**Background**

Our survey company maps the seabed and tracks diving vehicles from crewed ships. Much of that is slow line running that needs nobody aboard. We want an uncrewed diesel survey vessel of the 8 m class that we build and run ourselves, six a year.

**Goals**

- Carry a multibeam sonar under the hull.
- Work an acoustic positioning head of up to 100 kg, 226 mm across and 480 mm long, wholly below the hull. Stow it wholly above the keel.
- Stay out seven days without refuelling: one day in transit at 9 knots, six at 5 knots.
- Get home after any one failure in propulsion or fuel supply.
- Carry 18 units of 19-inch electronics, dry, in air up to 35 °C.
- Be stopped by radio, or by hand from alongside.
- Be taken in tow and let go with nobody aboard.

**Constraints**

- 24 V DC on board.
- Length at most 9 m. Beam at most 2.55 m, for the road. Height from lowest point at most 3.4 m in transport.
- Draught at most 1.1 m with the head stowed.
- Mass at most 5 t with full fuel, the limit of our ships' hooks.
- Touches a ship's side at 0.5 m/s without damage.
- Tanks, batteries and electronics stay put at 1 g in any direction, as in a knockdown.
- Stability as asked of small crewed working ships: metacentric height 0.35 m, righting arm 0.20 m at 30°, area to 30° 0.055 m·rad.
- Lights to the collision rules, including those for restricted manoeuvring.
- Salt water and spray all year.

The maker is a boatbuilding and equipment shop with sheet work, machining, welding, woodwork, composites, painting and electrical assembly. Its suppliers cast, forge, mould, extrude, coat and make circuit boards.

# The design

**What a week out asks for**

I start with fuel. Transit at 9 knots may need all the power I install. Two engines of 33 kW burn about 66 × 0.27 = 18 l/h, so a day takes 430 l. At 5 knots I estimate 9 kW in all, about 3 l/h, or 430 l in six days. That makes 860 l, so I provide two tanks of 500 l. With 840 kg of fuel and 3.5 t of boat she comes to 4.34 t.

A catamaran would be stiffer. Inside a road-legal beam, though, each hull would be about 0.7 m wide, and an engine on its mounts takes 0.50 m. Nobody could service it. I choose a monohull and accept that stability will be the hard target. Twelve lead pigs of 24.5 kg lie beside the keel for that reason.

The hull is 5052 aluminium plate. For six boats a year, laser-cut plate beats a composite mould, which would fix every opening before the first boat has sailed. Each strake has straight rulings, so it only needs rolling. The bottom is 6 mm, and ahead of the engine room it has stringers 235 apart, which leaves 253 of clear plate up the slope amidships: at a slamming pressure of 40 kPa that sees 0.04 × 253² / (2 × 6²) = 36 MPa, against about 65 for this alloy annealed by welding. Under the stern the widest bay is 514, which bears only 18 kPa. Slamming is milder there, but that is to be tested. Sides and deck are 5 mm. Frames and bulkheads stand at most 600 apart, and three bulkheads make four rooms.

**Getting home on one engine**

One larger diesel would be simpler, but any fault would strand her. I use two, each bolted to a sail-drive leg through the bottom. Sterndrives would add length behind the transom, where lines and fenders catch. Through 2.49 : 1 each propeller of 430 mm turns at 1,205 rpm. Engine and leg float together on four rubber mounts, so the diaphragm in the bottom carries neither weight nor thrust. Its bed lies 143 below the waterline. This is the opening I worry about most, so the diaphragm has two skins with a leak sensor between them.

Each engine has its own tank, filter and start battery, and a reversing pump joins the tanks. They lie amidships, about 0.2 m from the centre of gravity, so burning fuel hardly changes trim.

Each rudder has 0.126 m² of blade. In a propeller race of 7.3 m/s it feels ½ × 1,025 × 7.3² × 0.126 × 1.1 = 3.8 kN. If the pressure centre moves back to 57 mm behind the stock, that is about 215 N m each. One cylinder drives both through a tie bar. On its rod side, 490 mm² at 70 bar gives 3.43 kN. At 35° on the side where it pulls in, the lever is down to 120 mm and yields 410 N m for the 430 needed. That is 5 % short, so for now full helm needs a little less throttle. Pushing, the cylinder has its full bore of 804 mm². At 70 bar that would be 5.6 kN and, against a jammed rudder, some 320 MPa on the tiller's keyway, where the steel yields at 205. So I set that side of the pump to 43 bar, or 3.46 kN. On the keyway that is 3.46 kN × 155 / 25 = 21.4 kN on 31 × 3.5 mm, or 198 MPa, and at 35° its lever of 131 mm still yields 450 N m. That leaves the key 3 % for the valve's tolerance. A longer key, and with it a larger cylinder, must be worked out. The 50 mm stainless stock sees 3.8 kN × 312 mm / 12,270 mm³ = 97 MPa at its lower bush.

**A head that must go down and come back**

A pole over the side would add beam and be crushed alongside. I put a 14 inch pipe through the hull from deck to keel and slide the head inside it on a 90 mm tube. A stroke of 600 takes the head's top 81 below the trunk's foot; stowed, its tip is 39 above it. A 9 N m motor on a 5 mm lead gives 2π × 9 × 0.3 / 0.005 = 3.4 kN, against about 1.1 kN for a 100 kg head and its pole. The trip takes 30 s, and the screw holds without power. At 6 knots the head drags with about 530 N. On a lever of 892 to the lower guide that bends the tube at 18 MPa. The whole cage lifts out through the top for service.

The multibeam sits in a faired gondola under the hull. Acetal pads and nylon sleeves part its stainless cases from the aluminium.

**Under the road height**

The weather station on top reaches 4.48 m upright, so the mast folds aft about a 25 mm pin. Folded, the radar is the highest point at 3.05 m. A 6 kN screw actuator on a lever of at least 114 mm gives 680 N m, and I rate it at 670. I estimate the mast at 49 kg with its centre 1 m out, which asks 480 N m. Upright, a lock pin ties the mast to its cheeks, to relieve the actuator of sea loads. What the pin's play of half a millimetre still lets through is to be tested. The horn under the radar has one trumpet. A second one below it would hang level with the thermal camera's lens and hide part of its view to port; this one leaves that view free up to some 30° above the horizon.

**Heat, current and stopping**

The engine room sheds some 6 kW. Two fans of 600 m³/h keep its rise to 6,000 / (0.33 × 1.2 × 1,005) = 15 K. The electronics room stays shut against salt, with a 1.5 kW sea water cooler for roughly 0.9 kW of heat.

On survey the boat draws about 70 A at 24 V without steering, and one 75 A alternator carries that only at its full rating: what it gives hot, at survey revs, has to be worked out. Twelve 2 V cells of 400 Ah cover the peaks. Most power cables run to port and most signals to starboard, through sealed transits.

Two stop buttons, key, heat detector, extinguisher switch, radio stop and watchdog lie in series. Any of them drops the engines and fuel valves, while bilge pumps, lights and radios stay live. One button is in the starboard recess, out of reach from port, so the other stands in the port topside, 1.3 m above the water. It lies some 200 mm inside the fender's face, where a ship's side doesn't press it.

**What has to go in before the deck**

A tank is 2 m long, and the opening over its room is only 850 × 820. So the shell is welded and its seams tested with the tank room open above. Then ballast and tested tanks go in, and only then the deck beams and deck. Engines with their legs enter through the 1,600 × 830 engine hatch, cells and fans through the roof, the electronics rack through the fore hatch. Fenders, deck gear and mast come last. Replacing a tank later means cutting the deck.

**Against the brief**

- Length 7.8 m of 9, beam 2.2 m of 2.55, transport height 3.05 m of 3.4: met.
- Draught: about 0.99 m of 1.1 with full tanks, to be confirmed afloat.
- Mass: 4.34 t of 5, an estimate to be weighed. On the hook, with a lifting frame that keeps the slings upright, one aft lug could take 70 % of it, doubled for a snatch: 60 kN on 54 × 20 mm is 55 MPa. The deck beams that it bends have yet to be worked out.
- Multibeam and acoustic head: stroke and force met by calculation.
- Seven days, and 9 knots: to be tested.
- Getting home: met for one engine, one drive or one tank's supply. Missed for a break in the stop loop or a dead 24 V supply, since either shuts both fuel valves and the engine room's air dampers. Missed too for a dead vehicle computer, which works both throttles and whose watchdog opens the loop: a second one, able to take over, is needed, with a place of its own, since the rack is full. Each engine needs its own stop loop and relays, with its own contact in every stop device, and fans, dampers and steering must stay live until both loops have opened. A second 24 V battery, charged by the engines' 12 V alternators, must back up loops, run solenoids, battery switches, valves, dampers, fans, computer and radio, with a diode in each feed. The two loops need boxes and cables of their own, since one cut cable would otherwise stop both engines. Their layout, and the battery's size and place, have to be worked out. Steering has a single cylinder and pump; if they fail she must steer by her two propellers, which is to be tested.
- 18 units of electronics: they fit. Cooling at 35 °C is to be tested.
- Stopping: met by radio, and by hand from either side.
- Towing: a latch rated 2 t with remote release, to be tested. An open stop loop cuts its current, so it must move to the supply that stays live.
- 24 V on board: met for the main supply. Start batteries are 12 V, and three survey units run at 230 V from an inverter. Whether these may stay is a question for the buyer.
- Touching at 0.5 m/s: 540 J, taken by 45 mm of crush in a 90 mm foam fender at a mean 12 kN. To be tested.
- 1 g in any direction: the tanks' inner ties aren't shown to hold. On her nose, even if all six ties of a tank share its 420 kg of fuel evenly, which is to be tested, 690 N at 85 mm bends a foot of 56 × 8 mm at up to 98 MPa, against 65 beside its weld. The feet must be thicker. With her upside down a strap carries four cells, 1,020 N, but laps each by only 18 mm, so wider straps against tipping have to be designed. The tanks' outer ties, the start batteries, the cells on their sides and the rack are to be tested.
- Stability: missed. I estimate a metacentric height of 0.33 m with full tanks and 0.40 m nearly empty, an arm of 0.12 to 0.14 m at 30°, and an area of 0.041 m·rad. More lead helps little; only more beam would. She must take up some of the 0.35 m that the road still allows; how much, with the taller mast aboard, and what it costs in mass and speed, has to be worked out.
- Lights: missed in part. The masthead light stands over a metre above the side lights, but the three all-round lights are 120 mm apart where the rules ask for a metre. They need a taller folding mast that spaces them so under the masthead light, the lowest 2 m above the gunwale; its actuator has to be worked out. The top light then stands some 3.9 m above a pin that is 2.67 m ahead of the transom, which folded makes her over 9 m long, so the mast's top must come off for the road. The stern light stands 20 mm above the masthead light, which must top all others, so it has to come down.
- Salt water and spray: anodes, paint and insulated joints are drawn; a year of it is to be tested.

The model that follows still has the narrow hull, the short mast, one stop loop, one 24 V battery, one vehicle computer, thin tank feet, narrow cell straps and a tow latch that the stop loop cuts off. All of these hold up its release, the beam first, since every frame follows from it.

design.py (build123d, millimetres) builds the pieces and their assembly, and ends with product, the parts list, where each made piece names the folder of its shop programs. Its other words: bodies: what moves as one, the first standing still; joins: how the copies of a body hold; joints: a tree, each at 0 in the pose drawn; stops: copies that meet at the end of a range; loops: pins that close a linkage; couples: gears, screws, belts and cables; cables: drawn only; order: each copy with the way it comes from, and how far; show: about six seconds of the product at work; yearly: how many are made in a year; spec: the ratings, loads, sizes and flows of such a product; drives: what moves each axis; tools: tool points with their payload; balances: it walks, flies, swims or balances. Part 1 of 8:

FILE: design.py
"""Uncrewed diesel survey vessel of 8 m. X runs forward from the transom, Y to port, Z up from the rudder tips."""

import functools
import math
from collections import namedtuple

from build123d import *


# ================================================================ sizes
BOTTOM_T, SIDE_T, DECK_T, TRANSOM_T, KEEL_T = 6, 5, 5, 8, 12
BOTTOM_BUTT, SIDE_BUTT, TOPSIDE_BUTT = 4166, 3810, 3590  # plate comes 6 m long, so each strake has a butt weld, ground flush
ROOT_GAP = 0.1  # left between plates that are welded
SIDES = STARBOARD, PORT = -1, 1
AFT, FORE = -1, 1

# Each strake is rolled: a start, a heading, then straights and (radius, degrees), seen along its straight rulings.
FLARE, SIDE_DATUM = 4.5, 1100
SIDE_LINE = ((-200, 835), 3, (300, (60000, -3.4), 300, (10000, -14.6), 20, (2000, -17), 1400))
TUMBLEHOME, TOPSIDE_DATUM = 38, 2000
TOPSIDE_LINE = ((-200, 560), 6.8, (300, (38000, -5.2), 100, (11000, -10), 20, (7000, -9), 1800))
KEEL_Z, BOTTOM_RULING = 400, (-1.3, -1, 0.47)  # 25 degrees of deadrise; she floats level at Z 985 with full tanks
BOTTOM_LINE = ((-200, 155), -4.3, (1780, (8000, 4.3), 1670, (2400, 20), 40, (400, 31), 1500))

# Deck profile, (x, z) from the stern
STERN_EDGE, STEP_FOOT, STEP_TOP, ROOF_AFT = (0, 1815), (470, 1885), (780, 2065), (3440, 2515)
ROOF_FRONT, HOUSE_FOOT, FOREDECK_FRONT = (4640, 2515), (5035, 2225), (7015, 2055)
HOUSE_FRONT_HALF, HOUSE_CORNER_SLOPE, BOW_DECK_Z = 370, 43, 1890

# Framing
FRAME_T, FRAME_WEB = 6, 90
Frame = namedtuple("Frame", "x floor depth beam thickness", defaults=(110, 80, FRAME_T))  # floor: the level of its middle; depth: over the bottom plating
FRAMES = (Frame(200, 900), Frame(720, 835), Frame(1320, 835), Frame(1920, 740, 70), Frame(3120, 630, beam=200, thickness=12), Frame(3640, 630, thickness=12),
          Frame(4160, 630, beam=200, thickness=12), Frame(4680, 800), Frame(5780, 900), Frame(6360, 900), Frame(7300, 1250))
BULKHEADS = (2520, 5200, 6900)
OPEN_FRAMES, BEAM_BUTT_Z = (5, 6, 7, 8), 1750  # their deck beams are butt-welded on once the shell is tested and the tanks are in
KEEL_PROUD, KEEL_TOP_AFT, KEEL_TOP, STEM_WEB = 25, 640, 560, 110
STEM_SPUR = ((7500, 1040), (7560, 1030), (7620, 975), (7610, 960), (7480, 960))
STRINGER_T, STRINGER_H = 6, 60
BOTTOM_STRINGERS = ((215, BULKHEADS[2]), (450, 6420), (685, 5840))  # half-breadth, forward end
SIDE_STRINGERS, SIDE_STRINGER_W = (1180, 1620), 50
CARLING_T, CARLING_H = 10, 80
SLOT_PLAY, SLOT_MOUTH = 1.5, 20  # a frame's slots: play a side, and the mouth that leads a bar in and clears its fillets
PIG, PIG_TIERS, PIG_BOLT_L, BALLAST_X, BALLAST_SEAT = (450, 70, 70), 2, 160, (2865, 3390, 3900), (460, 72, 15)  # 300 kg of lead beside the keel stiffen her
BALLAST_Z = 452  # the seats are welded through to the keel bar from above, and keep off the plating
LIMBER_D, KEEL_LIMBER_D, GIRDER_LIMBERS_X = 40, 110, (1850, 2460)  # the holes by which bilge water runs to the pumps
RAIL_T, RAIL_W, RAIL_KNEE, RAIL_END = 8, 45, (5700, 965), (7665, 1112)

# Rings and outlets in the side plating, (x, z)
HULL_RINGS, RING_D, RING_BORE, RING_H = ((520, 1280), (3470, 1355), (5300, 1385)), 125, 85, 20
OUTLETS, OUTLET_D, OUTLET_BORE, OUTLET_FLANGE, OUTLET_L = ((2150, 1370), (3590, 1395), (5090, 1425), (5490, 1430)), 32, 24, 56, 60
OUTLETS_ON = {STARBOARD: (0, 1, 2, 3), PORT: (0, 1, 3)}
SMALL_OUTLETS, SMALL_OUTLET_BORE = ((STARBOARD, 1), (PORT, 1), (PORT, 3)), 11  # the tank vents and the cooler's return; the others serve the bilge pumps
FUEL_HOSE, SMALL_HOSE, SEA_HOSE, BLOWER_HOSE, DUCT_D, HOSE_WALL = 10, 16, 25, 50, 150, 3  # bores of the hoses, and the spigots at both their ends
EXHAUST_AT, EXHAUST_D, EXHAUST_L, SPIGOT_WALL = (690, 1330), 76, 110, 3  # (y, z) in the transom
ANODES_AT = ((290, 820), (570, 855))  # under water at her lightest

# Fender rows: x, lower edge, crease, upper edge, thickness
FENDER_ROWS = ((0, 1345, 1690, 1785, 70), (1100, 1385, 1745, 1895, 80), (2200, 1425, 1800, 1990, 88), (3500, 1460, 1845, 2055, 90),
               (4650, 1490, 1870, 2080, 90), (5800, 1510, 1905, 2062, 85), (7000, 1530, 1915, 1995, 70))
FENDER_SEAMS, FENDER_GAP, FENDER_LAND, GLUE_LINE = (40, 2240, 4640, 6980), 4, 40, 0.1
FENDER_BEVEL, FENDER_RADII = 15, (36, 40, 12)  # above the crease; lower edge, crease, upper edge
BOW_FENDER_T, BOW_FENDER_R, BOW_FENDER_Z, BOW_FENDER_DROP = 70, 22, 1548, 80
BOW_FENDER_SWEEP = (310, 330, 405)  # its lower edge: straight so far, then round this radius, and down the stem so deep
NOSE_LINE = ((7765, 2050), (7760, 1500), (7675, 1050))
RUBBING_T, RUBBING_H = 15, 115

# Recess in the starboard topside
RECESS_OUTLINE = ((2880, 2150), (4450, 2150), (4500, 2270), (4330, 2450), (3450, 2465), (2850, 2365))  # (x, z)
RECESS_X, RECESS_FLOOR_Z, RECESS_FOOT_Y, RECESS_LEAN, RECESS_T = (2830, 4520), 2140, -815, 24, 6
DRAIN_SLOTS = (2960, 125, 12)  # first, pitch, count
GRILLE_T = 3
INTAKE_AT, INTAKE_FRAME, INTAKE_WINDOW, INTAKE_T, VANE_PITCH, VANE_W = (3940, 165), (840, 290), (680, 150), 20, 34, 10  # (x, up the wall)
VENTS_X, VENT_PORT, BLOWER_X, BLOWER_PORT = (3785, 4025), (170, 150), 4240, (70, 90)
FAN_DEPTH, FAN_WALL, SUMP_DROP, SUMP_FROM, DRAIN_L = 110, 7, 70, 30, 30  # what a mist trap catches falls into a sump under the air spigot
FILLERS_X, FILLER_UP, FILLER_D, FILLER_FLANGE_D, SWITCH_X, SWITCH_UP = (2990, 3340), 135, 38, 90, 3185, (200, 90)
PORT_BUTTON_AT = 3300, 2300  # (x, z) in the port topside, which has no recess

# Hatches, each in the frame of its hinge: x toward the lid, y along the hinge, z out of the deck
Hatch = namedtuple("Hatch", "height near length width corner swing lugs")  # height of the pin; near: from the pin to the opening
FORE_HATCH, FORE_HATCH_X = Hatch(30, 70, 660, 905, 70, 120, (-330, 0, 330)), 6335
ROOF_HATCH, ROOF_HATCH_X = Hatch(30, 70, 360, 480, 50, 120, (-140, 140)), 3906
ENGINE_HATCH, ENGINE_HINGE_X = Hatch(55, 100, 1600, 830, 20, 66, (-300, 300)), 2575
COAMING_W, COAMING_T, LID_LAP, LID_T, SEAL_W, SEAL_T, SEAL_GAP = 50, 15, 25, 6, 12, 6, 4  # seals of soft closed-cell EPDM sponge, squeezed by a third
ENGINE_COAMING, COAMING_WALL, ENGINE_LID_T, ENGINE_LID_SKIRT, LID_RIB_Y, LID_RIB_H = 40, 3, 5, 42, 170, 50
LUG_T, STRAP_T, LUG_R, LUG_PLAY, PIN_HOLE, HEEL, HEEL_R = 8, 10, 14, 0.5, 10.2, 22, 8
DOG_OFF, DOG_BOSS_D, DOG_T, DOG_L, DOG_ROOT_R, DOG_TIP_R, DOG_HANDLE = 22, 34, 8, 55, 18, 12, (115, 18)
DOG_RAMP, DOG_RAMPS_AT = (3, 15), (-70, -35, 0)  # ramps round its tip draw the lid down: height and angle, and the ways they face
DOG_SHOULDER, DOG_PLAY, WAVE_WASHER, WASHER_SEAT = 12, 0.2, (21, 10.5, 1), (22, 1.5)  # the washer, DIN 137 B, lies in a seat deeper than its metal
DOG_PILOT = DOG_SHOULDER - DOG_T - DOG_PLAY
FRONT_DOG_Y, END_DOGS_Y, SIDE_DOGS_X = 110, 250, 290
LID_FRAME_H, LID_FRAME_INSET = 60, 68  # a frame of box section under the fore lid holds its seal down between the dogs
STRUT_Y, STRUT_FOOT, STRUT_HEAD, STRUT_L, STRUT_HOLE = 380, (120, -160), (590, -45), 700, 8.2
MAST_REST_AT, REST_CROWN, REST_H, LID_HANDLES = 680, 35, 150, ((1660, -190), (1660, 190))
LID_CORNER, LID_CORNER_AT, CORNER_CAP = (160, 125, 4), (1665, 388), (50, 6)
ROOF_COVER_X, ROOF_COVER, ROOF_OPENING, ROOF_FLANGE_T, COVER_T = 3925, (950, 920), (850, 820), 12, 6
GASKET_T, GASKET_GAP = 4, 3.3
LIFT_Y, LIFT_T, LIFT_W, LIFT_EYE, LIFT_EYE_UP = 335, 20, 90, 36, 45  # the eye's height over the deck
BOOT_LAP, BOOT_SQUEEZE = 15, 0.9

# Deck fittings
CLEATS = ((6520, 490, -15), (230, 700, 0))  # x, y, turn
PAD_T, BACKING, DECK_EYES = 15, (260, 160, 10), ((5065, 770), (5750, 735), (6090, 660), (6930, 425))
LATCH_X, LATCH_W, LATCH_H, LATCH_T, LATCH_BASE_W = (7035, 7440), 180, 215, 6, 260
LATCH_BOLTS = ((7160, 2040), (7385, 2050))
LATCH_SCREWS, LATCH_MOUTH_HOLES = ((-165, 50), (-65, 50)), ((185, 150), (185, 185))
BOW_POST_X, DISH_POLE, DISH_POLE_D, DISH_Z, DISH_TILT = 6955, (1940, -725), 48, 2995, 8
WHIP_AT, DISH_PAD = (3560, 395), (130, 90)
ROOF_HANDLE_X = 4480
SHORE_INLET_AT, SHORE_INLET_D = (2750, 520), 50

# A blower sweeps the battery cells with 40 m3/h, which leaves by a third hood behind the roof. The shut electronics room has a sea water cooler.
DUCT_AT, STEP_HOODS_AT, DECK_HOOD_X, HOOD = ((-210, 2150), (-30, 2150)), (600, 300), 3280, (150, 260, 90)
SEA_INLET_AT, SEA_INLET, SEACOCK_THREAD, COOLER_AT, COOLER = (5900, 330), (40, 25), 20.955, (-500, 1150), (400, 280, 200)  # G 1/2
DAMPER_L = 150  # a steel fire damper shuts each duct at the engine bulkhead

# Mast
MAST_PIVOT, MAST_FOLD, MAST_PIN_D, WASHER_T = (2670, 2490), 90, 25, 4
COLUMN, COLUMN_WALL, COLUMN_Z = (120, 100), 4, (2445, 3960)
COWL_T, COWL_TOP, COWL_NOSE, COWL_RAKE = 3, 2830, 2975, 9
SLEEVE_D, MAST_BUSH_D, MAST_BUSH_FLANGE, CHEEK_T, MAST_PLATE_T, SPREADER_T = 45, 32, 2.8, 12, 12, 16
ACTUATOR_FOOT, ACTUATOR_HEAD, ACTUATOR_L, ACTUATOR_STROKE = (2785, 2605), (2780, 3065), 450, 250  # the fold takes it from 460 to 690, so 10 are spare at each end
ACTUATOR_TAB_T, ACTUATOR_EYE_R, ACTUATOR_PIN_D, ACTUATOR_BUSH_D, ACTUATOR_FORK = 10, 18, 12, 14, 30
ACTUATOR_BUSH_L = 12  # the bushes stand proud of post and tab, and the forks run on their ends
MAST_STEP_X, MAST_STEP_T = (2745, 2985), 20  # the thick plate between the cheeks, on which the actuator's post stands
MAST_LOCK, LOCK_PIN_D, LOCK_SLEEVE_D, LOCK_TRAVEL = (2945, 2502), 16, 30, 170  # upright, the sleeve lies on a stop screw and is pinned to the cheeks
LOCK_HOLE, LOCK_GRIP, STOP_HEAD_H = 16.5, 150, 6.4  # the holes are drilled after welding, in jigs set from the pivot; the stop screw brings them level
TAB_ROOT = (ACTUATOR_HEAD[1] - 50, ACTUATOR_HEAD[1] + 70)  # the tab passes through both walls of the column
RADAR_X, RADAR_Z, CAMERA_X, CAMERA_TILT_UP = 2980, 3185, 2955, 165
LIGHT_Z, LIGHT_OFF, BEACON_AT, HORN_Y, TRUMPET = (3495, 3615, 3735), 42, (2700, 3500), 138, (48, 105)  # the trumpet's drop and reach; it hangs above the camera's view
JUNCTION, JUNCTION_X, MAST_CAMERA_DROP = (90, 130, 45), 2792, 34
SPREADER_HOLE_AT, SPREADER_HOLE_D = (2690, 100), 45  # for the cables of the junction box
MASTHEAD_Z = 3850  # a metre and more over the side lights, to COLREG Annex I 2(d)
STERN_LIGHT_Z = 3870  # behind the column, where each all-round light has a twin for the sector that the column masks
SPREADER = ((2600, 90), (2780, 440), (2930, 440), (2950, 380), (2840, 120))  # its port half
MAST_GLANDS, MAST_CABLE_Z, MAST_CABLE_HOLE = [(2760 + 60 * k, 170) for k in range(6)], (2930, 3380, 3880), 45

# Propulsion
SHAFT_Y, CRANK_Z, BELL_X, LEG_X, PROP_Z, PROP_D, PROP_PITCH = 450, 1000, 1400, 1080, 330, 430, 430
UPPER_RATIO, LOWER_RATIO = 1.245, 2
BED_Z, BED_T, BED_HALF, BED_WALL_OFF, BED_HOLE_X, BED_HOLE, LEG_OPENING = 822, 20, 225, 162, 1030, (480, 190), (500, 140)
BED_TAPPED = 16  # the sea stands under the clamp ring, so its holes are blind
DIAPHRAGM_LAND, DIAPHRAGM_SPAN, CLAMP_RING_T, CLAMP_BOLT_OFF = 45, 40, 10, 25  # engine and leg float on four mounts; only the diaphragm's roll ties the leg to the bed
GIRDER_T, GIRDER_OFF, GIRDER_TOP, GIRDER_X, GIRDER_FLANGE = 8, 237, 900, (1380, 2130), (80, 12)
MOUNT_X, MOUNT_OFF, LEG_MOUNT_OFF, MOUNT_H, BEARER, BEARER_RIB = 2020, 212, 185, 63, (60, 15), (16, 110)
TRAP_H, TRAP_INLET, TRAP_OUTLET = 520, 60, 240  # the exhaust falls 150 from the engine to the trap, whose gooseneck rises some 600 over the sea
SHELF_T, SERVICE_SHELF_X, SERVICE_SHELF_HALF = 10, 2200, 730

# Steering
RUDDER_X, RUDDER_SWING, STOCK_D, STOCK_Z, BLADE_T = 420, 35, 50, (300, 1180), 12
BLADE = ((60, 661), (-50, 661), (-170, 635), (-110, 0), (45, 0))
RUDDER_TUBE_D, RUDDER_TUBE_BORE, RUDDER_SEAT_D, RUDDER_SEAT_L, RUDDER_TUBE_Z = 90, 66, 72, 64, (670, 1120)
RUDDER_BUSH_L, RUDDER_BUSH_FLANGE, STOCK_SEAL_W, STOCK_CAP = 50, 8, 8, (70, 6)
EYE_W, EYE_BORE, TIE_BUSH_D = 19, 16.1, 20
STEERING_SHELF_Z, STEERING_SHELF_T, BOSS_D, BOSS_H, TILLER_Z, TILLER_T = 1075, 15, 85, 52, 1132, 20
RAM_ARM, TIE_ARM, TIE_BAR, CYLINDER_L, POST_D = 155, 240, (36, 15), 445, 40
KEY, KEYWAY_DEPTH, HUB_KEYWAY = (14, 9, 45), 5.5, 28.8  # DIN 6885

# Tanks and batteries. Each tank lies on frames 5 to 7, with a baffle and three pads at each; a stay and a foot on the pads are bolted to the frame
TANK_L, TANK_Y, TANK_TOP, TANK_T, TANK_R = 2000, (270, 790), 1300, 5, 8
TANK_PAD, WALL_PADS_Z, TANK_STAY, TANK_FOOT = (120, 360, 8), (865, 1095), (120, 1110, 1400), (56, 575, 810)  # stay and foot: reach, lower and upper end
STAY_BOLT, FOOT_BOLT = (892, 1370), (235, 600)  # (y, z): over the tank's top, and in the gangway; the frames are drilled with the tank in place
TANK_FITTING_X, TANK_FITTING_Y, HAND_HOLE, TANK_RING = 260, 385, 150, (200, 20)
PICK_UP_OFF, PICK_UP_GAP, VALVE_SEAT_H, VALVE_THREAD = 60, 15, 20, 14  # the suction pipe ends in the low corner
FUEL_SPIGOTS_AT, FUEL_SPIGOT_L, FUEL_SPIGOT_WALL = ((325, 1480), (385, 1480)), 86, 2  # (y, z) of feed and return in the engine bulkhead
HOSE_BEAD, FUEL_SPIGOT_BODY, FUEL_SPIGOT_COLLAR = ((9, 0), (11.5, 3), (11.5, 4.5), (FUEL_HOSE, 6.5)), (16, 12), (24, 4)  # the bead, as (diameter, z), to ISO 10088
TRANSFER_PUMP_AT = (0, 1250)
HOUSE_BATTERY, HOUSE_GRID, HOUSE_SHELF_Z, CELL_POST, STRAP_ROD_L = (211, 176, 330), (2, 6), 700, (20, 10), 370
START_BATTERY, START_GRID, STRAP = (175, 353, 190), (1, 2), (50, 8)  # EN 50342, case L5
CHOCK_W, CHOCK_T, CHOCK_PLAY = 13, 15, 1  # the play is over the largest case that the standard allows
START_HOOD, START_HOOD_Z, START_HOOD_FALL, START_HOOD_FLANGE, BATTERY_SWITCHES_AT = (270, 820, 3), 1380, 15, 50, ((110, 1600), (230, 1600))

# Sonar and acoustic head
GONDOLA_X, GONDOLA_HALF, GONDOLA_TAIL_R, SONAR_PLATE_Z, SONAR_PLATE_T, SONAR_SOLE_T = (3540, 4160), 285, 900, 350, 15, 4  # its straight run, between tail and nose
SONAR_WEB_X, SONAR_WEB_Y, WEB_ANODE_AT = (3280, 4340), 200, (3500, 420)
PROJECTOR_CASE, RECEIVER_CASE, SONAR_H, PROBE_D = (350, 216), (140, 420), 100, 40
SONAR_POSTS = [(3020, 0), (4380, 0), *((x, side * y) for x, y in ((3330, 160), (3790, 245), (4200, 245)) for side in SIDES)]
SONAR_VENTS = [(x, side * 60) for x in (3100, 4330) for side in SIDES]
INSULATOR_T, BOLT_SLEEVE = 2, (11, 8.2, 18, 11.5)  # pads and sleeves part bronze and stainless steel from the aluminium; the sleeve: outside, bore, collar, length
SCREW_SLEEVE, PROBE_AT, PROBE_STUD, NUT_LINER = (8, 6.2, 12, 5.5), (3420, 110), 32, (44, 40.2, 25)  # the liner: outside, bore, length
SONAR_PIPE_AT, SONAR_PIPE_D, SONAR_PIPE_WALL, SONAR_PIPE_TOP, PLUG_SQUEEZE = (3420, -110), 60, 5, 1500, 2.5
SONAR_CABLES = ((12, (-10, -8)), (12, (12, -8)), (7, (0, 14)))  # diameter, and place in the pipe
TRUNK_X, TRUNK_D, TRUNK_WALL, TRUNK_Z = 5510, 355.6, 6.35, (KEEL_Z - KEEL_PROUD - 2, 2260)  # 14 inch pipe
TRUNK_FAIRING_L, TRUNK_SOCKET_Z = 520, 2110  # the sockets lie over the drive disc, a hand's length under the cap
CAP_D, CAP_T, CAP_BOLTS, TRUNK_FLANGE_T, COLLAR_D = 420, 8, (388, 16), 15, 480
RAM_STROKE, POLE_D, POLE_WALL, POLE_Z, POLE_FLANGE, PLUG_T = 600, 90, 5, (900, 1860), (160, 12), 15
CAGE_ROD_D, CAGE_ROD_R, DISC_D, DISC_T, DISC_Z = 20, 145, 339, 12, (930, 1218, 1960)
CAGE_FOOT_Z, SEAT_RING_Z, SEAT_RING_T, SEAT_RING_BORE, SEAT_BUSH_D, SEAT_BUSH_FLANGE = 900, 903, 20, 240, 25, 5  # the rods' ends stand in bushes in a ring in the trunk
JACK_BOSS, JACK_L = (30, 20), 50  # three jack screws clamp the upper guide disc
HEAD_D, POLE_ANODE_R, POLE_ANODE = 226, 88, (45, 20)
HEAD_LEAD_R, HEAD_LEAD_ANGLE, FORK_EAR_W = 105, 300, 48  # the head's lead rises beside the pole, through the discs, to a gland in an ear of the fork
GUIDE_D, GUIDE_FLANGE, GUIDE_L, FORK_T, SCREW_D, SCREW_LEAD, SUPPORT_H = 110, (160, 12), 54, 10, 24, 5, 24
GUIDE_WASHER = (18, 6.4, 1.6)  # ISO 7093, M6
GUIDE_PLAY, GUIDE_LAND, GUIDE_RELIEF_D, BEAD_ROOM = 0.5, (6, 26), 94, (102, 6)  # each guide bears on a short land only; its end is bored out for the pole's weld
GUIDE_SEAT_D, DRIVE_DISC_BORE = GUIDE_D + 0.2, 76  # bored in line in the welded cage

# Electronics
POWER_SHELF_Z, BEARER_Y, RACK_BACK_X, RACK_MOUNTS_X, RACK_STEADY_X, RACK_MOUNT_H = 900, 190, 6830, (6470, 6770), 6866, 30
RACK, RACK_UNITS, RACK_T, RACK_FRAME_T, SOCKET_PITCH = (840, 530, 410), 18, 4, 8, 30  # height, width, depth; it stands upright and faces aft
RACK_HOOD_X, RACK_HOOD_W, RACK_HOOD_LIP = (6320, 6890), 560, 30
RACK_RAIL, RACK_CASE_GAP = (395, 60, 18, 2.5), 1.5  # length, reach, leg, thickness: a pair of rails carries each case, and keeps down the one below
INVERTER_AT, SHORE_BREAKER_AT, FLOAT_AT, FLOAT_H = (-480, 1510), (500, 2360), (56, 36), 130
SOLE, SOLE_POST, FORE_SOLE_X = (490, 450, 8), (25, 200), 6070
RACK_UNIT, RACK_PANEL, RACK_HOLES, RACK_WINDOW = 44.45, 482.6, 465, 450  # IEC 60297, 19 inch
TRANSIT_AT, TRANSIT_PITCH, TRANSIT_GRID, TRAY = (650, 1790), 32, (6, 5), (220, 40, 3)
BOARD, BOARD_T, BOARD_HOLES, BOARD_Z = (160, 100), 1.6, (150, 90, 2, 1), 14
PUMPS_AT, PUMP_SEAT = ((2060, STARBOARD), (2060, PORT), (4420, STARBOARD), (6070, STARBOARD)), (150, 110)  # low in each room, beside the keel

SURVEY_THREAD = 15.875  # 5/8 inch, 11 threads, the thread of survey aerial mounts
SENSOR_THREAD, FAR = 18, 12000


# ================================================================ helpers
def sin(degrees):
    return math.sin(math.radians(degrees))


def cos(degrees):
    return math.cos(math.radians(degrees))


def tan(degrees):
    return math.tan(math.radians(degrees))


def grid(dx, dy):
    return [(i * dx / 2, j * dy / 2) for i in (-1, 1) for j in (-1, 1)]


def ring(diameter, count, start=0):
    return [(diameter / 2 * cos(start + 360 * k / count), diameter / 2 * sin(start + 360 * k / count)) for k in range(count)]


def border(dx, dy, nx, ny):
    """Points round a rectangle, nx and ny steps to a side."""
    return [(dx * (i / nx - 0.5), dy * (j / ny - 0.5)) for i in range(nx + 1) for j in range(ny + 1) if i in (0, nx) or j in (0, ny)]


def spot(x, y, z, turn=0):
    return Location((x, y, z), (0, 0, turn))


def facing(origin, way):
    return Plane(origin, z_dir=way).location


def where(location, *point):
    return (location * Pos(*point)).position


def slope_plane(aft, fore):
    """The plane through two (x, z) points of the profile, facing up."""
    way = Vector(fore[0] - aft[0], 0, fore[1] - aft[1]).normalized()
    return Plane((aft[0], 0, aft[1]), x_dir=way, z_dir=way.cross(Vector(0, 1, 0)))


def fore_and_aft(y, thickness):
    """The plane of an upright plate that runs fore and aft with its middle at y."""
    return Plane.XZ.offset(-y - thickness / 2)


def mirrored(v):
    return Vector(v.X, -v.Y, v.Z)


def both(plane, thickness):
    """A flat plate in its place, and turned over on the other side of the boat."""
    return [plane.location, Plane(mirrored(plane.offset(thickness).origin), x_dir=mirrored(plane.x_dir), z_dir=-mirrored(plane.z_dir)).location]


def twins(plane):
    """Where a starboard piece and its mirrored twin lie."""
    return plane.location, Plane(mirrored(plane.origin), x_dir=-mirrored(plane.x_dir), z_dir=mirrored(plane.z_dir)).location


def under(plane):
    """All that lies behind a plane."""
    return Solid.make_box(2 * FAR, 2 * FAR, FAR, Plane(plane.from_local_coords((-FAR, -FAR, -FAR)), plane.x_dir, plane.z_dir))


def over(plane):
    return under(plane.offset(FAR))


def only(shapes):
    """The one solid or face that a boolean leaves."""
    found = Compound(shapes) if isinstance(shapes, list) else shapes
    return max(found.solids() or found.faces(), key=lambda s: s.area)


def section_of(body, plane):
    """The cut through a body, in the plane's own coordinates."""
    return plane.to_local_coords(only(body & Face.make_rect(2 * FAR, 2 * FAR, plane)))


def window(x0, x1, y0, y1, mode=Mode.ADD):
    """A rectangle between these limits, in the open sketch."""
    add(Face(Wire.make_polygon([(x0, y0), (x1, y0), (x1, y1), (x0, y1)])), mode=mode)


def outline(*points, mode=Mode.ADD):
    add(Face(Wire.make_polygon(points)), mode=mode)


def holes(diameter, points):
    with Locations(*points):
        Circle(diameter / 2, mode=Mode.SUBTRACT)


def block(x0, x1, y0, y1, z0, z1, r=0, mode=Mode.ADD):
    """A box between these limits, in the open part."""
    box = Solid.make_box(x1 - x0, y1 - y0, z1 - z0, Plane((x0, y0, z0)))
    add(box.fillet(r, box.edges()) if r else box, mode=mode)


def drum(diameter, start, end, r=0, mode=Mode.ADD):
    """A cylinder from point to point, in the open part; plain numbers are heights on the z axis."""
    start, end = (Vector(p) if isinstance(p, (tuple, Vector)) else Vector(0, 0, p) for p in (start, end))
    body = Solid.make_cylinder(diameter / 2, (end - start).length, Plane(start, z_dir=end - start))
    add(body.fillet(r, body.edges().filter_by(GeomType.CIRCLE)) if r else body, mode=mode)


def bores(diameter, points, z0, z1):
    for x, y in points:
        drum(diameter, (x, y, z0), (x, y, z1), mode=Mode.SUBTRACT)


def round_body(*profile, at=Plane.XY, mode=Mode.ADD):
    """A body of revolution from (diameter, z) points, in the open part."""
    face = Face(Wire.make_polygon([(d / 2, 0, z) for d, z in profile]))
    add(Solid.revolve(face, 360, Axis.Z).moved(at.location), mode=mode)


def strip(points, thickness, radius):
    """The section of a folded sheet: points along its outer face, with the metal to their left."""
    ways = [(Vector(b) - Vector(a)).normalized() for a, b in zip(points, points[1:])]
    lefts = [Vector(-w.Y, w.X) for w in (ways[0], *ways, ways[-1])]
    inner = [Vector(p) + (a + b) * (thickness / (1 + a.dot(b))) for p, a, b in zip(points, lefts, lefts[1:])]
    face = Face(Wire.make_polygon([*map(Vector, points), *inner[::-1]]))
    for corners, r in ((points, radius + thickness), (inner, radius)):
        face = face.fillet_2d(r, [face.vertices().sort_by_distance(p)[0] for p in corners[1:-1]])
    return face


def rolled_line(line, grow):
    """The edges of a strake's line, moved grow to its left."""
    start, heading, runs = line
    edges, at = [], Vector(start) + Vector(-sin(heading), cos(heading)) * grow
    for run in runs:
        way = Vector(cos(heading), sin(heading))
        if isinstance(run, tuple):
            radius, angle = run
            centre = at + Vector(-way.Y, way.X) * (math.copysign(radius, angle) - grow)
            middle, end = (centre + (at - centre).rotate(Axis.Z, angle * f) for f in (0.5, 1))
            edges.append(Edge.make_three_point_arc(at, middle, end))
            heading += angle
        else:
            end = at + way * run
            edges.append(Edge.make_line(at, end))
        at = end
    return edges


def inboard_of(plane, line, back, grow):
    """All that lies inside a strake."""
    edges = rolled_line(line, grow)
    first, last = edges[0].position_at(0), edges[-1].position_at(1)
    edges += Wire.make_polygon([last, (last.X, back), (first.X, back), first], close=False).edges()
    return Solid.extrude(Face(Wire(edges)).moved(plane.offset(-FAR).location), plane.z_dir * 2 * FAR)


def faired(rows, x):
    """The row at x, on smooth curves through the given rows."""
    k = max(0, min(len(rows) - 2, sum(row[0] <= x for row in rows) - 1))
    slopes = [[(q - p) / (b[0] - a[0]) for p, q in zip(a, b)] for a, b in ((rows[max(i - 1, 0)], rows[min(i + 1, len(rows) - 1)]) for i in (k, k + 1))]
    step = rows[k + 1][0] - rows[k][0]
    t = (x - rows[k][0]) / step
    return [(1 + 2 * t) * (1 - t) ** 2 * a + t * (1 - t) ** 2 * step * p + t * t * (3 - 2 * t) * b + t * t * (t - 1) * step * q for a, b, p, q in zip(rows[k], rows[k + 1], *slopes)]


# ================================================================ the moulded form: the inside of the plating
SIDE_PLANE = Plane((0, 0, SIDE_DATUM), x_dir=(1, 0, 0), z_dir=(0, sin(FLARE), -cos(FLARE)))
TOPSIDE_PLANE = Plane((0, 0, TOPSIDE_DATUM), x_dir=(1, 0, 0), z_dir=(0, -sin(TUMBLEHOME), -cos(TUMBLEHOME)))
RULING = Vector(BOTTOM_RULING).normalized()
BOTTOM_PLANE = Plane((0, 0, KEEL_Z), x_dir=Vector(1, 0, 0) - RULING * RULING.X, z_dir=RULING)
TRANSOM = Plane((0, 0, 0), x_dir=(0, -1, 0), z_dir=(-1, 0, 0))  # its outer face
STERN_DECK, STEP, AFT_DECK = slope_plane(STERN_EDGE, STEP_FOOT), slope_plane(STEP_FOOT, STEP_TOP), slope_plane(STEP_TOP, ROOF_AFT)
ROOF, HOUSE_FRONT, FOREDECK = Plane.XY.offset(ROOF_AFT[1]), slope_plane(ROOF_FRONT, HOUSE_FOOT), slope_plane(HOUSE_FOOT, FOREDECK_FRONT)
AFT_DECK_SLOPE = math.degrees(math.asin(AFT_DECK.x_dir.Z))
HOUSE_CORNERS = [Plane((ROOF_FRONT[0], side * HOUSE_FRONT_HALF, ROOF_FRONT[1]), x_dir=(-side, 1, 0),
                       z_dir=(sin(HOUSE_CORNER_SLOPE) * cos(45), side * sin(HOUSE_CORNER_SLOPE) * sin(45), cos(HOUSE_CORNER_SLOPE))) for side in SIDES]
BOW_STEP, BOW_DECK = Plane.YZ.offset(FOREDECK_FRONT[0] - DECK_T - ROOT_GAP / 2), Plane.XY.offset(BOW_DECK_Z)


@functools.cache
def side_body(grow=0.0):
    return inboard_of(SIDE_PLANE, SIDE_LINE, -1500, grow)


@functools.cache
def topside_body(grow=0.0):
    return inboard_of(TOPSIDE_PLANE, TOPSIDE_LINE, -2500, grow)


@functools.cache
def bottom_body(grow=0.0):
    return inboard_of(BOTTOM_PLANE, BOTTOM_LINE, 4000, -grow)


def house_body(front, corner):
    """All behind the three front facets of the deckhouse, each moved out so far."""
    return only(under(HOUSE_FRONT.offset(front)).cut(*(over(plane.offset(corner)) for plane in HOUSE_CORNERS)))


@functools.cache
def half_form(grow=0.0):
    """The starboard half."""
    profile = [STERN_EDGE, STEP_FOOT, STEP_TOP, ROOF_AFT, (FOREDECK_FRONT[0], ROOF_AFT[1]), (FOREDECK_FRONT[0], BOW_DECK_Z), (FAR, BOW_DECK_Z), (FAR, 0), (0, 0)]
    decked = Solid.extrude(Face(Wire.make_polygon([(x, 0, z + grow) for x, z in profile])), (0, -2000, 0))
    decked = only(decked - only(over(FOREDECK.offset(grow)) - house_body(grow, grow)))
    return only(only(only(decked & side_body(grow)) & topside_body(grow)) & bottom_body(grow))


@functools.cache
def form(grow=0.0):
    return only(half_form(grow) + half_form(grow).mirror(Plane.XZ))


def inside(plane, thickness):
    """The largest flat plate that fits inside the plating there."""
    return only(section_of(form(-ROOT_GAP), plane) & section_of(form(-ROOT_GAP), plane.offset(thickness)))


def bottom_at(x, y, grow=0.0):
    """The plane that touches the starboard bottom plating under x and y, facing out."""
    point, normal = min(bottom_body(grow).find_intersection_points(Axis((x, -abs(y), 0), (0, 0, 1))), key=lambda hit: hit[0].Z)
    return Plane(point, x_dir=Vector(-normal.Z, 0, normal.X), z_dir=normal)


def on_side(x, z, side=STARBOARD, grow=SIDE_T, body=side_body):
    """The plane that touches the outside of the side plating, or of the topside, at x and z."""
    hit = min(body(grow).find_intersection_points(Axis((x, -2000, z), (0, 1, 0))), key=lambda hit: hit[0].Y)
    point, normal = hit if side == STARBOARD else map(mirrored, hit)
    return Plane(point, x_dir=normal.cross(Vector(0, 0, side)), z_dir=normal)


def on_deck(deck, x, y=0, turn=0):
    """A place on top of a deck plate."""
    top = deck.offset(DECK_T)
    return top.location * spot((x - top.origin.X) / top.x_dir.X, y, 0, turn)


def deck_z(deck, x):
    return on_deck(deck, x).position.Z


def deck_outline(plane, *kept_off):
    """The flat face of the form that lies in a plane, in that plane's coordinates."""
    face = only([f for f in form().faces() if f.geom_type == GeomType.PLANE and f.normal_at().dot(plane.z_dir) > 0.99999 and abs(plane.to_local_coords(f.center()).Z) < 0.01])
    return plane.to_local_coords(only(face.cut(*kept_off)) if kept_off else face)


def crease(plane, neighbour):
    """How far a plate keeps off its neighbour's plane in a hollow corner, so that their outer edges meet."""
    return DECK_T * (1 - plane.z_dir.dot(neighbour.z_dir)) + ROOT_GAP / 4 * plane.z_dir.cross(neighbour.z_dir).length


def upright_opening(plane, thickness, x, y, length, width, corner):
    """The opening in a sloping plate that lets an upright body of this plan pass, in the plate's coordinates."""
    slant = abs(plane.z_dir.Z)
    middle = plane.offset(thickness / 2)
    centre = middle.to_local_coords(middle.intersect(Axis((x, y, 0), (0, 0, 1))))
    fall = plane.to_local_coords(plane.origin + Vector(0, 0, 1))
    extra = thickness * math.sqrt(1 - slant ** 2) / slant + 2 * ROOT_GAP
    if length == width == 2 * corner:
        edge = Edge.make_ellipse((length / slant + extra) / 2, width / 2 + ROOT_GAP + extra / 20).rotate(Axis.Z, math.degrees(math.atan2(fall.Y, fall.X)))
        return Face(Wire(edge)).moved(Pos(centre.X, centre.Y))
    face = Face.make_rect(length + extra, width / slant + extra)
    return face.fillet_2d(corner, face.vertices()).moved(Pos(centre.X, centre.Y))


def strake(plane, thickness, butt, end, *openings):
    """The aft or fore starboard plate on those faces of the form whose rulings run along the plane's normal. It butts on the keel bar."""
    body = only(half_form() & over(Plane.XZ.offset(KEEL_T / 2 + ROOT_GAP)))
    body = only(body & (over if end == FORE else under)(Plane.YZ.offset(butt + end * ROOT_GAP / 4)))
    skin = Shell([f for f in body.faces() if abs(f.normal_at().dot(plane.z_dir)) < 1e-6 and f.normal_at().Y < -0.1])
    return Solid.thicken(Shell(skin.cut(*openings).faces()) if openings else skin, thickness)


# ================================================================ where things sit
TURNED_OVER = Rot(180, 0, 0)
ROOF_TOP = ROOF_AFT[1] + DECK_T
ROOF_COVER_Z = ROOF_TOP + ROOF_FLANGE_T + GASKET_GAP
RECESS_WALL = Plane((0, RECESS_FOOT_Y, RECESS_FLOOR_Z), x_dir=(1, 0, 0), z_dir=(0, -cos(RECESS_LEAN), sin(RECESS_LEAN)))  # its outer face
RECESS_FLOOR = Plane.XY.offset(RECESS_FLOOR_Z - RECESS_T)
RAIL_PLANES = (Plane.XY.offset(RAIL_KNEE[1]), slope_plane(RAIL_KNEE, RAIL_END))
ROOF_WHIP = spot(*WHIP_AT, ROOF_COVER_Z + COVER_T)
INTAKE = RECESS_WALL.location * Pos(*INTAKE_AT)
*VENTS, BLOWER = (RECESS_WALL.location * Pos(x, INTAKE_AT[1] - 10, -RECESS_T) * Rot(0, 180, 0) for x in (*VENTS_X, BLOWER_X))
HOODS = [*(on_deck(STEP, STEP_HOODS_AT[0], side * STEP_HOODS_AT[1]) for side in SIDES), on_deck(AFT_DECK, DECK_HOOD_X)]
SHORE_INLET = on_deck(AFT_DECK, *SHORE_INLET_AT)
BILGE_OUTLETS = [(side, number) for side in SIDES for number in OUTLETS_ON[side] if (side, number) not in SMALL_OUTLETS]
SEA_BOSS = bottom_at(*SEA_INLET_AT, BOTTOM_T).location * TURNED_OVER
SEACOCK = SEA_BOSS * Pos(0, 0, SEA_INLET[1])
AIR_COOLER, INVERTER = (Plane.YZ.offset(BULKHEADS[1] + FRAME_T).location * Pos(*at) for at in (COOLER_AT, INVERTER_AT))  # nothing electric lies under the cooler
ENGINE_ROOM_WALL = TRANSOM.offset(-BULKHEADS[0]).location  # the aft face of the engine bulkhead
DAMPERS, BATTERY_SWITCHES = ([ENGINE_ROOM_WALL * Pos(-y, z) for y, z in places] for places in (DUCT_AT, BATTERY_SWITCHES_AT))
BATTERY_HOOD = ENGINE_ROOM_WALL * Pos(0, START_HOOD_Z)
TRANSFER_PUMP = Plane.YZ.offset(BULKHEADS[0] + FRAME_T).location * Pos(*TRANSFER_PUMP_AT)
SHORE_BREAKER = Plane.YZ.offset(FRAMES[4].x + FRAMES[4].thickness).location * Pos(*SHORE_BREAKER_AT)
ROOF_HANDLE = spot(ROOF_HANDLE_X, 0, ROOF_TOP, 90)
FILLERS = [RECESS_WALL.location * Pos(x, FILLER_UP, GASKET_GAP) for x in FILLERS_X]
STOP_BUTTON, KEY_SWITCH = (RECESS_WALL.location * Pos(SWITCH_X, up) for up in SWITCH_UP)
PORT_BUTTON = on_side(*PORT_BUTTON_AT, PORT, DECK_T, topside_body).location

FORE_HINGE = on_deck(FOREDECK, FORE_HATCH_X, FORE_HATCH.near + FORE_HATCH.length / 2, -90) * Pos(0, 0, FORE_HATCH.height)
ROOF_HINGE = spot(ROOF_HATCH_X, ROOF_HATCH.near + ROOF_HATCH.length / 2, ROOF_COVER_Z + COVER_T + ROOF_HATCH.height, -90)
ENGINE_HINGE = on_deck(AFT_DECK, ENGINE_HINGE_X, 0, 180) * Pos(0, 0, ENGINE_HATCH.height)
ENGINE_LID = ENGINE_HINGE * Rot(0, -ENGINE_HATCH.swing, 0)
LID_TOP, ENGINE_LID_TOP = COAMING_T + SEAL_GAP + LID_T, ENGINE_COAMING + SEAL_GAP + ENGINE_LID_T
MAST_REST, *HANDLES = (ENGINE_LID * spot(x, y, ENGINE_LID_TOP - ENGINE_HATCH.height, 90) for x, y in ((MAST_REST_AT, 0), *LID_HANDLES))
LID_CORNERS = [ENGINE_LID * Pos(LID_CORNER_AT[0], side * LID_CORNER_AT[1], ENGINE_LID_TOP - ENGINE_HATCH.height) for side in SIDES]
HATCH_SWITCH = ENGINE_HINGE * facing((365, ENGINE_HATCH.width / 2, -100), (0, -1, 0))  # in the starboard carling; it sees the strut of the shut lid
HEAT_DETECTOR = ENGINE_HINGE * facing((900, -ENGINE_HATCH.width / 2 - CARLING_T, -105), (0, -1, 0))


def hatch_middle(hinge, hatch, up=0):
    """The middle of a hatch's opening, so far above the deck."""
    return hinge * Pos(hatch.near + hatch.length / 2, 0, up - hatch.height)


def on_pin(hinge, y, thickness):
    """The place of a flat lug across a hinge."""
    return hinge * fore_and_aft(y, thickness).location


def fixed_lugs(hinge, hatch):
    return [on_pin(hinge, y + way * ((STRAP_T + LUG_T) / 2 + LUG_PLAY), LUG_T) for y in hatch.lugs for way in (-1, 1)]


DOG_RIM = COAMING_W + DOG_OFF
DOGS = [*(hatch_middle(FORE_HINGE, FORE_HATCH) * spot(FORE_HATCH.length / 2 + DOG_RIM, y, 0, 180) for y in (-350, 0)),
        hatch_middle(FORE_HINGE, FORE_HATCH) * spot(-FRONT_DOG_Y, FORE_HATCH.width / 2 + DOG_RIM, 0, -90),
        hatch_middle(ROOF_HINGE, ROOF_HATCH) * spot(ROOF_HATCH.length / 2 + DOG_RIM, 0, 0, 180)]
ENGINE_DOG_RIM = DOG_RIM + 10
ENGINE_DOGS = [*(hatch_middle(ENGINE_HINGE, ENGINE_HATCH) * spot(ENGINE_HATCH.length / 2 + ENGINE_DOG_RIM, side * END_DOGS_Y, 0, -90) for side in SIDES),
               *(hatch_middle(ENGINE_HINGE, ENGINE_HATCH) * spot(end * SIDE_DOGS_X, side * (ENGINE_HATCH.width / 2 + ENGINE_DOG_RIM), 0, 90 - 90 * side) for side in SIDES for end in (AFT, FORE))]  # turned off the lid
DOG_LEVERS = [at * Pos(0, 0, LID_TOP) for at in DOGS] + [at * Pos(0, 0, ENGINE_LID_TOP) for at in ENGINE_DOGS]
STRUT_FEET = [where(ENGINE_HINGE, STRUT_FOOT[0], y, STRUT_FOOT[1]) for y in (STRUT_Y, -STRUT_Y)]
STRUT_HEADS = [where(ENGINE_LID, STRUT_HEAD[0], y, STRUT_HEAD[1]) for y in (STRUT_Y, -STRUT_Y)]
STRUT_TUBES = [Plane(head, x_dir=foot - head, z_dir=(0, 1, 0)).location for foot, head in zip(STRUT_FEET, STRUT_HEADS)]
STRUT_RODS = [Plane(foot, x_dir=head - foot, z_dir=(0, 1, 0)).location for foot, head in zip(STRUT_FEET, STRUT_HEADS)]
STRUT_LUG_OFF = 5 + LUG_PLAY + LUG_T / 2  # the lugs stand each side of an eye of 10

CLEAT_PADS = [on_deck(deck, x, side * y, side * turn) for deck, (x, y, turn) in zip((FOREDECK, STERN_DECK), CLEATS) for side in SIDES]
LATCH_PAD_Z = BOW_DECK_Z + DECK_T
LATCH = spot(sum(LATCH_X) / 2, 0, LATCH_PAD_Z + PAD_T)
BOW_POST = on_deck(FOREDECK, BOW_POST_X)

COLUMN_FRONT, SPREADER_TOP = MAST_PIVOT[0] + COLUMN[0] / 2, COLUMN_Z[1] + SPREADER_T
SLEEVE_L = COLUMN[1] + 2 * COWL_T + 4
CHEEK_Y = SLEEVE_L / 2 + MAST_BUSH_FLANGE + 0.5  # inner faces
LEDGE_TOP = COWL_TOP + MAST_PLATE_T
ACTUATOR_WAY = Vector(ACTUATOR_HEAD[0] - ACTUATOR_FOOT[0], 0, ACTUATOR_HEAD[1] - ACTUATOR_FOOT[1])
ACTUATOR, ACTUATOR_ROD = (Plane((x, 0, z), x_dir=ACTUATOR_WAY.cross(Vector(0, 1, 0)), z_dir=ACTUATOR_WAY).location for x, z in (ACTUATOR_FOOT, ACTUATOR_HEAD))
RADAR, CAMERA = spot(RADAR_X, 0, RADAR_Z), spot(CAMERA_X, 0, LEDGE_TOP)
SIDE_LIGHTS = [spot(2850, side * 100, LEDGE_TOP) for side in SIDES]
HORN = Location((RADAR_X, HORN_Y, RADAR_Z - MAST_PLATE_T), (180, 0, 0))
LONG_WHIP, SHORT_WHIPS, WEATHER, RADIO_DISC = spot(2850, -370, SPREADER_TOP), [spot(2810, -220, SPREADER_TOP), spot(2890, 410, SPREADER_TOP)], spot(2845, 200, SPREADER_TOP, 67), spot(2700, 0, SPREADER_TOP)
JUNCTION_BOX, MASTHEAD_LIGHT = spot(JUNCTION_X, 0, SPREADER_TOP), spot(COLUMN_FRONT + LIGHT_OFF, 0, MASTHEAD_Z)
MAST_LIGHTS = [spot(MAST_PIVOT[0] + end * (COLUMN[0] / 2 + LIGHT_OFF), 0, z, 90 - 90 * end) for end in (FORE, AFT) for z in LIGHT_Z]
BEACON, STERN_LIGHT = spot(BEACON_AT[0], COLUMN[1] / 2 + LIGHT_OFF, BEACON_AT[1], 90), spot(MAST_LIGHTS[-1].position.X, 0, STERN_LIGHT_Z, 180)
MAST_STEP = on_deck(AFT_DECK, sum(MAST_STEP_X) / 2)
OVER_STEP = Plane(MAST_STEP).to_local_coords(Vector(MAST_LOCK[0], 0, MAST_LOCK[1]))
MAST_STOP = MAST_STEP * Pos(OVER_STEP.X, 0, MAST_STEP_T)
LOCK_PIN = facing((MAST_LOCK[0], -CHEEK_Y - CHEEK_T, MAST_LOCK[1]), (0, -1, 0))
MAST_CAMERAS = [Location((2780, side * 150, COLUMN_Z[1]), (180, 0, 0)) for side in SIDES]
DECK_GLANDS = [on_deck(AFT_DECK, x, y) for x, y in (*MAST_GLANDS, (DISH_POLE[0] + 90, DISH_POLE[1] + 40))]
BOW_GLAND = on_deck(FOREDECK, BULKHEADS[2] - 32, 270)

ENGINES = [spot(BELL_X, side * SHAFT_Y, CRANK_Z) for side in SIDES]
BEDS = [spot(BED_HOLE_X, side * SHAFT_Y, BED_Z) for side in SIDES]
BED_TOP, FLANGE_TOP = BED_Z + BED_T, GIRDER_TOP + GIRDER_FLANGE[1]
LEG_MOUNT, ENGINE_MOUNT = (BED_HOLE_X, LEG_MOUNT_OFF, BED_TOP), (MOUNT_X, MOUNT_OFF, FLANGE_TOP)
MOUNTS = [spot(x, side * SHAFT_Y + way * off, z) for side in SIDES for way in SIDES for x, off, z in (LEG_MOUNT, ENGINE_MOUNT)]
PROPELLERS = [spot(LEG_X, side * SHAFT_Y, PROP_Z) for side in SIDES]
SERVICE_TOP, POWER_TOP, HOUSE_TOP = (z + SHELF_T for z in (BED_Z, POWER_SHELF_Z, HOUSE_SHELF_Z))
STEERING_TOP = STEERING_SHELF_Z + STEERING_SHELF_T
START_X, HOUSE_X = 2380, (FRAMES[7].x + FRAME_T + BULKHEADS[1]) / 2
START_PITCH, HOUSE_PITCH = ([size + CHOCK_PLAY + CHOCK_W for size in case[:2]] for case in (START_BATTERY, HOUSE_BATTERY))

START_BATTERIES = [spot(START_X, side * START_PITCH[1] / 2, SERVICE_TOP) for side in SIDES]
START_SPAN, HOUSE_SPAN = 2 * START_PITCH[1] + 30, 2 * HOUSE_PITCH[0] + 30
HOUSE_ROWS = [(k - (HOUSE_GRID[1] - 1) / 2) * HOUSE_PITCH[1] for k in range(HOUSE_GRID[1])]
HOUSE_STRAPS = [spot(HOUSE_X, y + HOUSE_PITCH[1] / 2, HOUSE_TOP, 90) for y in HOUSE_ROWS[::2]]  # each lies on four cells
HOUSE_BATTERIES = [spot(HOUSE_X + end * HOUSE_PITCH[0] / 2, end * y, HOUSE_TOP, 90 - 90 * end) for end in (AFT, FORE) for y in HOUSE_ROWS]  # one string, in this order
HOUSE_POSTS, START_POSTS = [(0, side * 40) for side in SIDES], [(58, side * 130) for side in SIDES]  # minus, plus
FUSES = [at * spot(*START_POSTS[1], START_BATTERY[2], -90) for at in START_BATTERIES]
BANK_FUSE = HOUSE_BATTERIES[-1] * spot(*HOUSE_POSTS[1], HOUSE_BATTERY[2] + CELL_POST[1], 180)
SEPARATORS, STRAINERS = ([spot(2400, side * y, SERVICE_TOP + up) for side in SIDES] for y, up in ((480, 0), (652, INSULATOR_T)))
WATER_TRAPS = [spot(450, side * 735, STEERING_TOP) for side in SIDES]
STEERING_PUMP, EXTINGUISHER = spot(330, -150, STEERING_TOP), spot(330, 170, STEERING_TOP)
RUDDERS = [spot(RUDDER_X, side * SHAFT_Y, 0) for side in SIDES]
BOSS_Z, TILLER_TOP = RUDDER_TUBE_Z[1] + RUDDER_BUSH_FLANGE, TILLER_Z + TILLER_T
RAM_PIN, CYLINDER_PIN = (Vector(RUDDER_X + RAM_ARM, y, TILLER_TOP) for y in (-SHAFT_Y, CYLINDER_L - SHAFT_Y))
TIE_PINS = [Vector(RUDDER_X + TIE_ARM, side * SHAFT_Y, TILLER_TOP) for side in SIDES]
POSTS = [spot(CYLINDER_PIN.X, CYLINDER_PIN.Y, STEERING_TOP), *(spot(RUDDER_X + 120 * cos(a), SHAFT_Y + 120 * sin(a), STEERING_TOP) for a in (-62, 62))]  # the last two stop the tiller at 37 degrees

TANK_FRAMES_X = [station.x + station.thickness / 2 for station in FRAMES[4:7]]
BAFFLES_X = [x - TANK_FRAMES_X[1] for x in TANK_FRAMES_X]
TANKS = [spot(TANK_FRAMES_X[1], 0, 0, turn) for turn in (180, 0)]
TANK_RINGS, FILLER_SPIGOTS = ([at * Pos(end * TANK_FITTING_X, TANK_FITTING_Y, z) for at in TANKS] for end, z in ((FORE, TANK_TOP), (AFT, TANK_TOP - TANK_T)))
SENDERS = [at * Pos(0, 0, TANK_RING[1] + GASKET_GAP) for at in TANK_RINGS]
FUEL_VALVES = [Pos(where(at, 0, -PICK_UP_OFF, VALVE_SEAT_H)) for at in SENDERS]
FUEL_SPIGOTS = [facing((BULKHEADS[0] + (FRAME_T - FUEL_SPIGOT_L) / 2, side * y, z), (1, 0, 0)) for side in SIDES for y, z in FUEL_SPIGOTS_AT]
PROJECTOR, RECEIVER, SOUND_PROBE = (Location((x, y, SONAR_PLATE_Z - drop), (180, 0, 0)) for x, y, drop in ((4020, 0, INSULATOR_T), (3640, 0, INSULATOR_T), (*PROBE_AT, INSULATOR_T)))
SEAT_TOP = FRAMES[5].floor + DISC_T
MOTION_SENSOR = spot(3906, 0, SEAT_TOP)
SOLES = [MOTION_SENSOR * Pos(0, 0, SOLE_POST[1]), spot(FORE_SOLE_X, 0, POWER_TOP)]  # to stand on, under the roof hatch and the fore hatch
PUMP_SEATS = [spot(x, side * (KEEL_T + PUMP_SEAT[1]) / 2, max(bottom_at(x + end * PUMP_SEAT[0] / 2, KEEL_T / 2 + PUMP_SEAT[1]).origin.Z for end in (AFT, FORE)), 90 - 90 * side) for x, side in PUMPS_AT]
PUMPS = [at * Pos(0, 0, SHELF_T) for at in PUMP_SEATS]
FLOATS = [at * Pos(*FLOAT_AT) for at in PUMPS]
BALLAST_SEATS = [spot(x, side * (KEEL_T + BALLAST_SEAT[1]) / 2, BALLAST_Z) for x in BALLAST_X for side in SIDES]
TANK_TIES = [(station, side * y, z) for side in SIDES for y, z in (STAY_BOLT, FOOT_BOLT) for station in FRAMES[4:7]]
PIPE_SEAL = spot(*SONAR_PIPE_AT, SONAR_PIPE_TOP)
# The lifting lugs stand astride her centre of gravity, which lies at X 3440
LIFT_X = FRAMES[4].x + FRAMES[4].thickness + LIFT_T / 2, FRAMES[6].x - LIFT_T / 2
LIFT_EYES = [spot(x, side * LIFT_Y, deck_z(deck, x) + LIFT_EYE_UP) for x, deck in zip(LIFT_X, (AFT_DECK, ROOF)) for side in SIDES]
CAP_Z, FORK_TOP = TRUNK_Z[1] + GASKET_GAP, POLE_Z[1] + FORK_T
CAGE_RODS = ring(2 * CAGE_ROD_R, 3)
GUIDES = [Location((TRUNK_X, 0, DISC_Z[0] + DISC_T + GUIDE_FLANGE[1]), (180, 0, 0)), spot(TRUNK_X, 0, DISC_Z[1] - GUIDE_FLANGE[1])]
TRUNK_SOCKETS = [facing((TRUNK_X, side * TRUNK_D / 2, TRUNK_SOCKET_Z), (0, side, 0)) for side in SIDES]
JACKS = [facing((TRUNK_X + x, y, DISC_Z[1] + DISC_T / 2), (x, y, 0)) for x, y in ring(TRUNK_D, 3)]
HEAD_Z = POLE_Z[0] - POLE_FLANGE[1] - INSULATOR_T
POLE_ANODES = ring(2 * POLE_ANODE_R, 2)
HEAD_LEAD = (HEAD_LEAD_R * cos(HEAD_LEAD_ANGLE), HEAD_LEAD_R * sin(HEAD_LEAD_ANGLE))
FORK_GLAND = spot(TRUNK_X, 0, FORK_TOP) * Pos(*HEAD_LEAD)
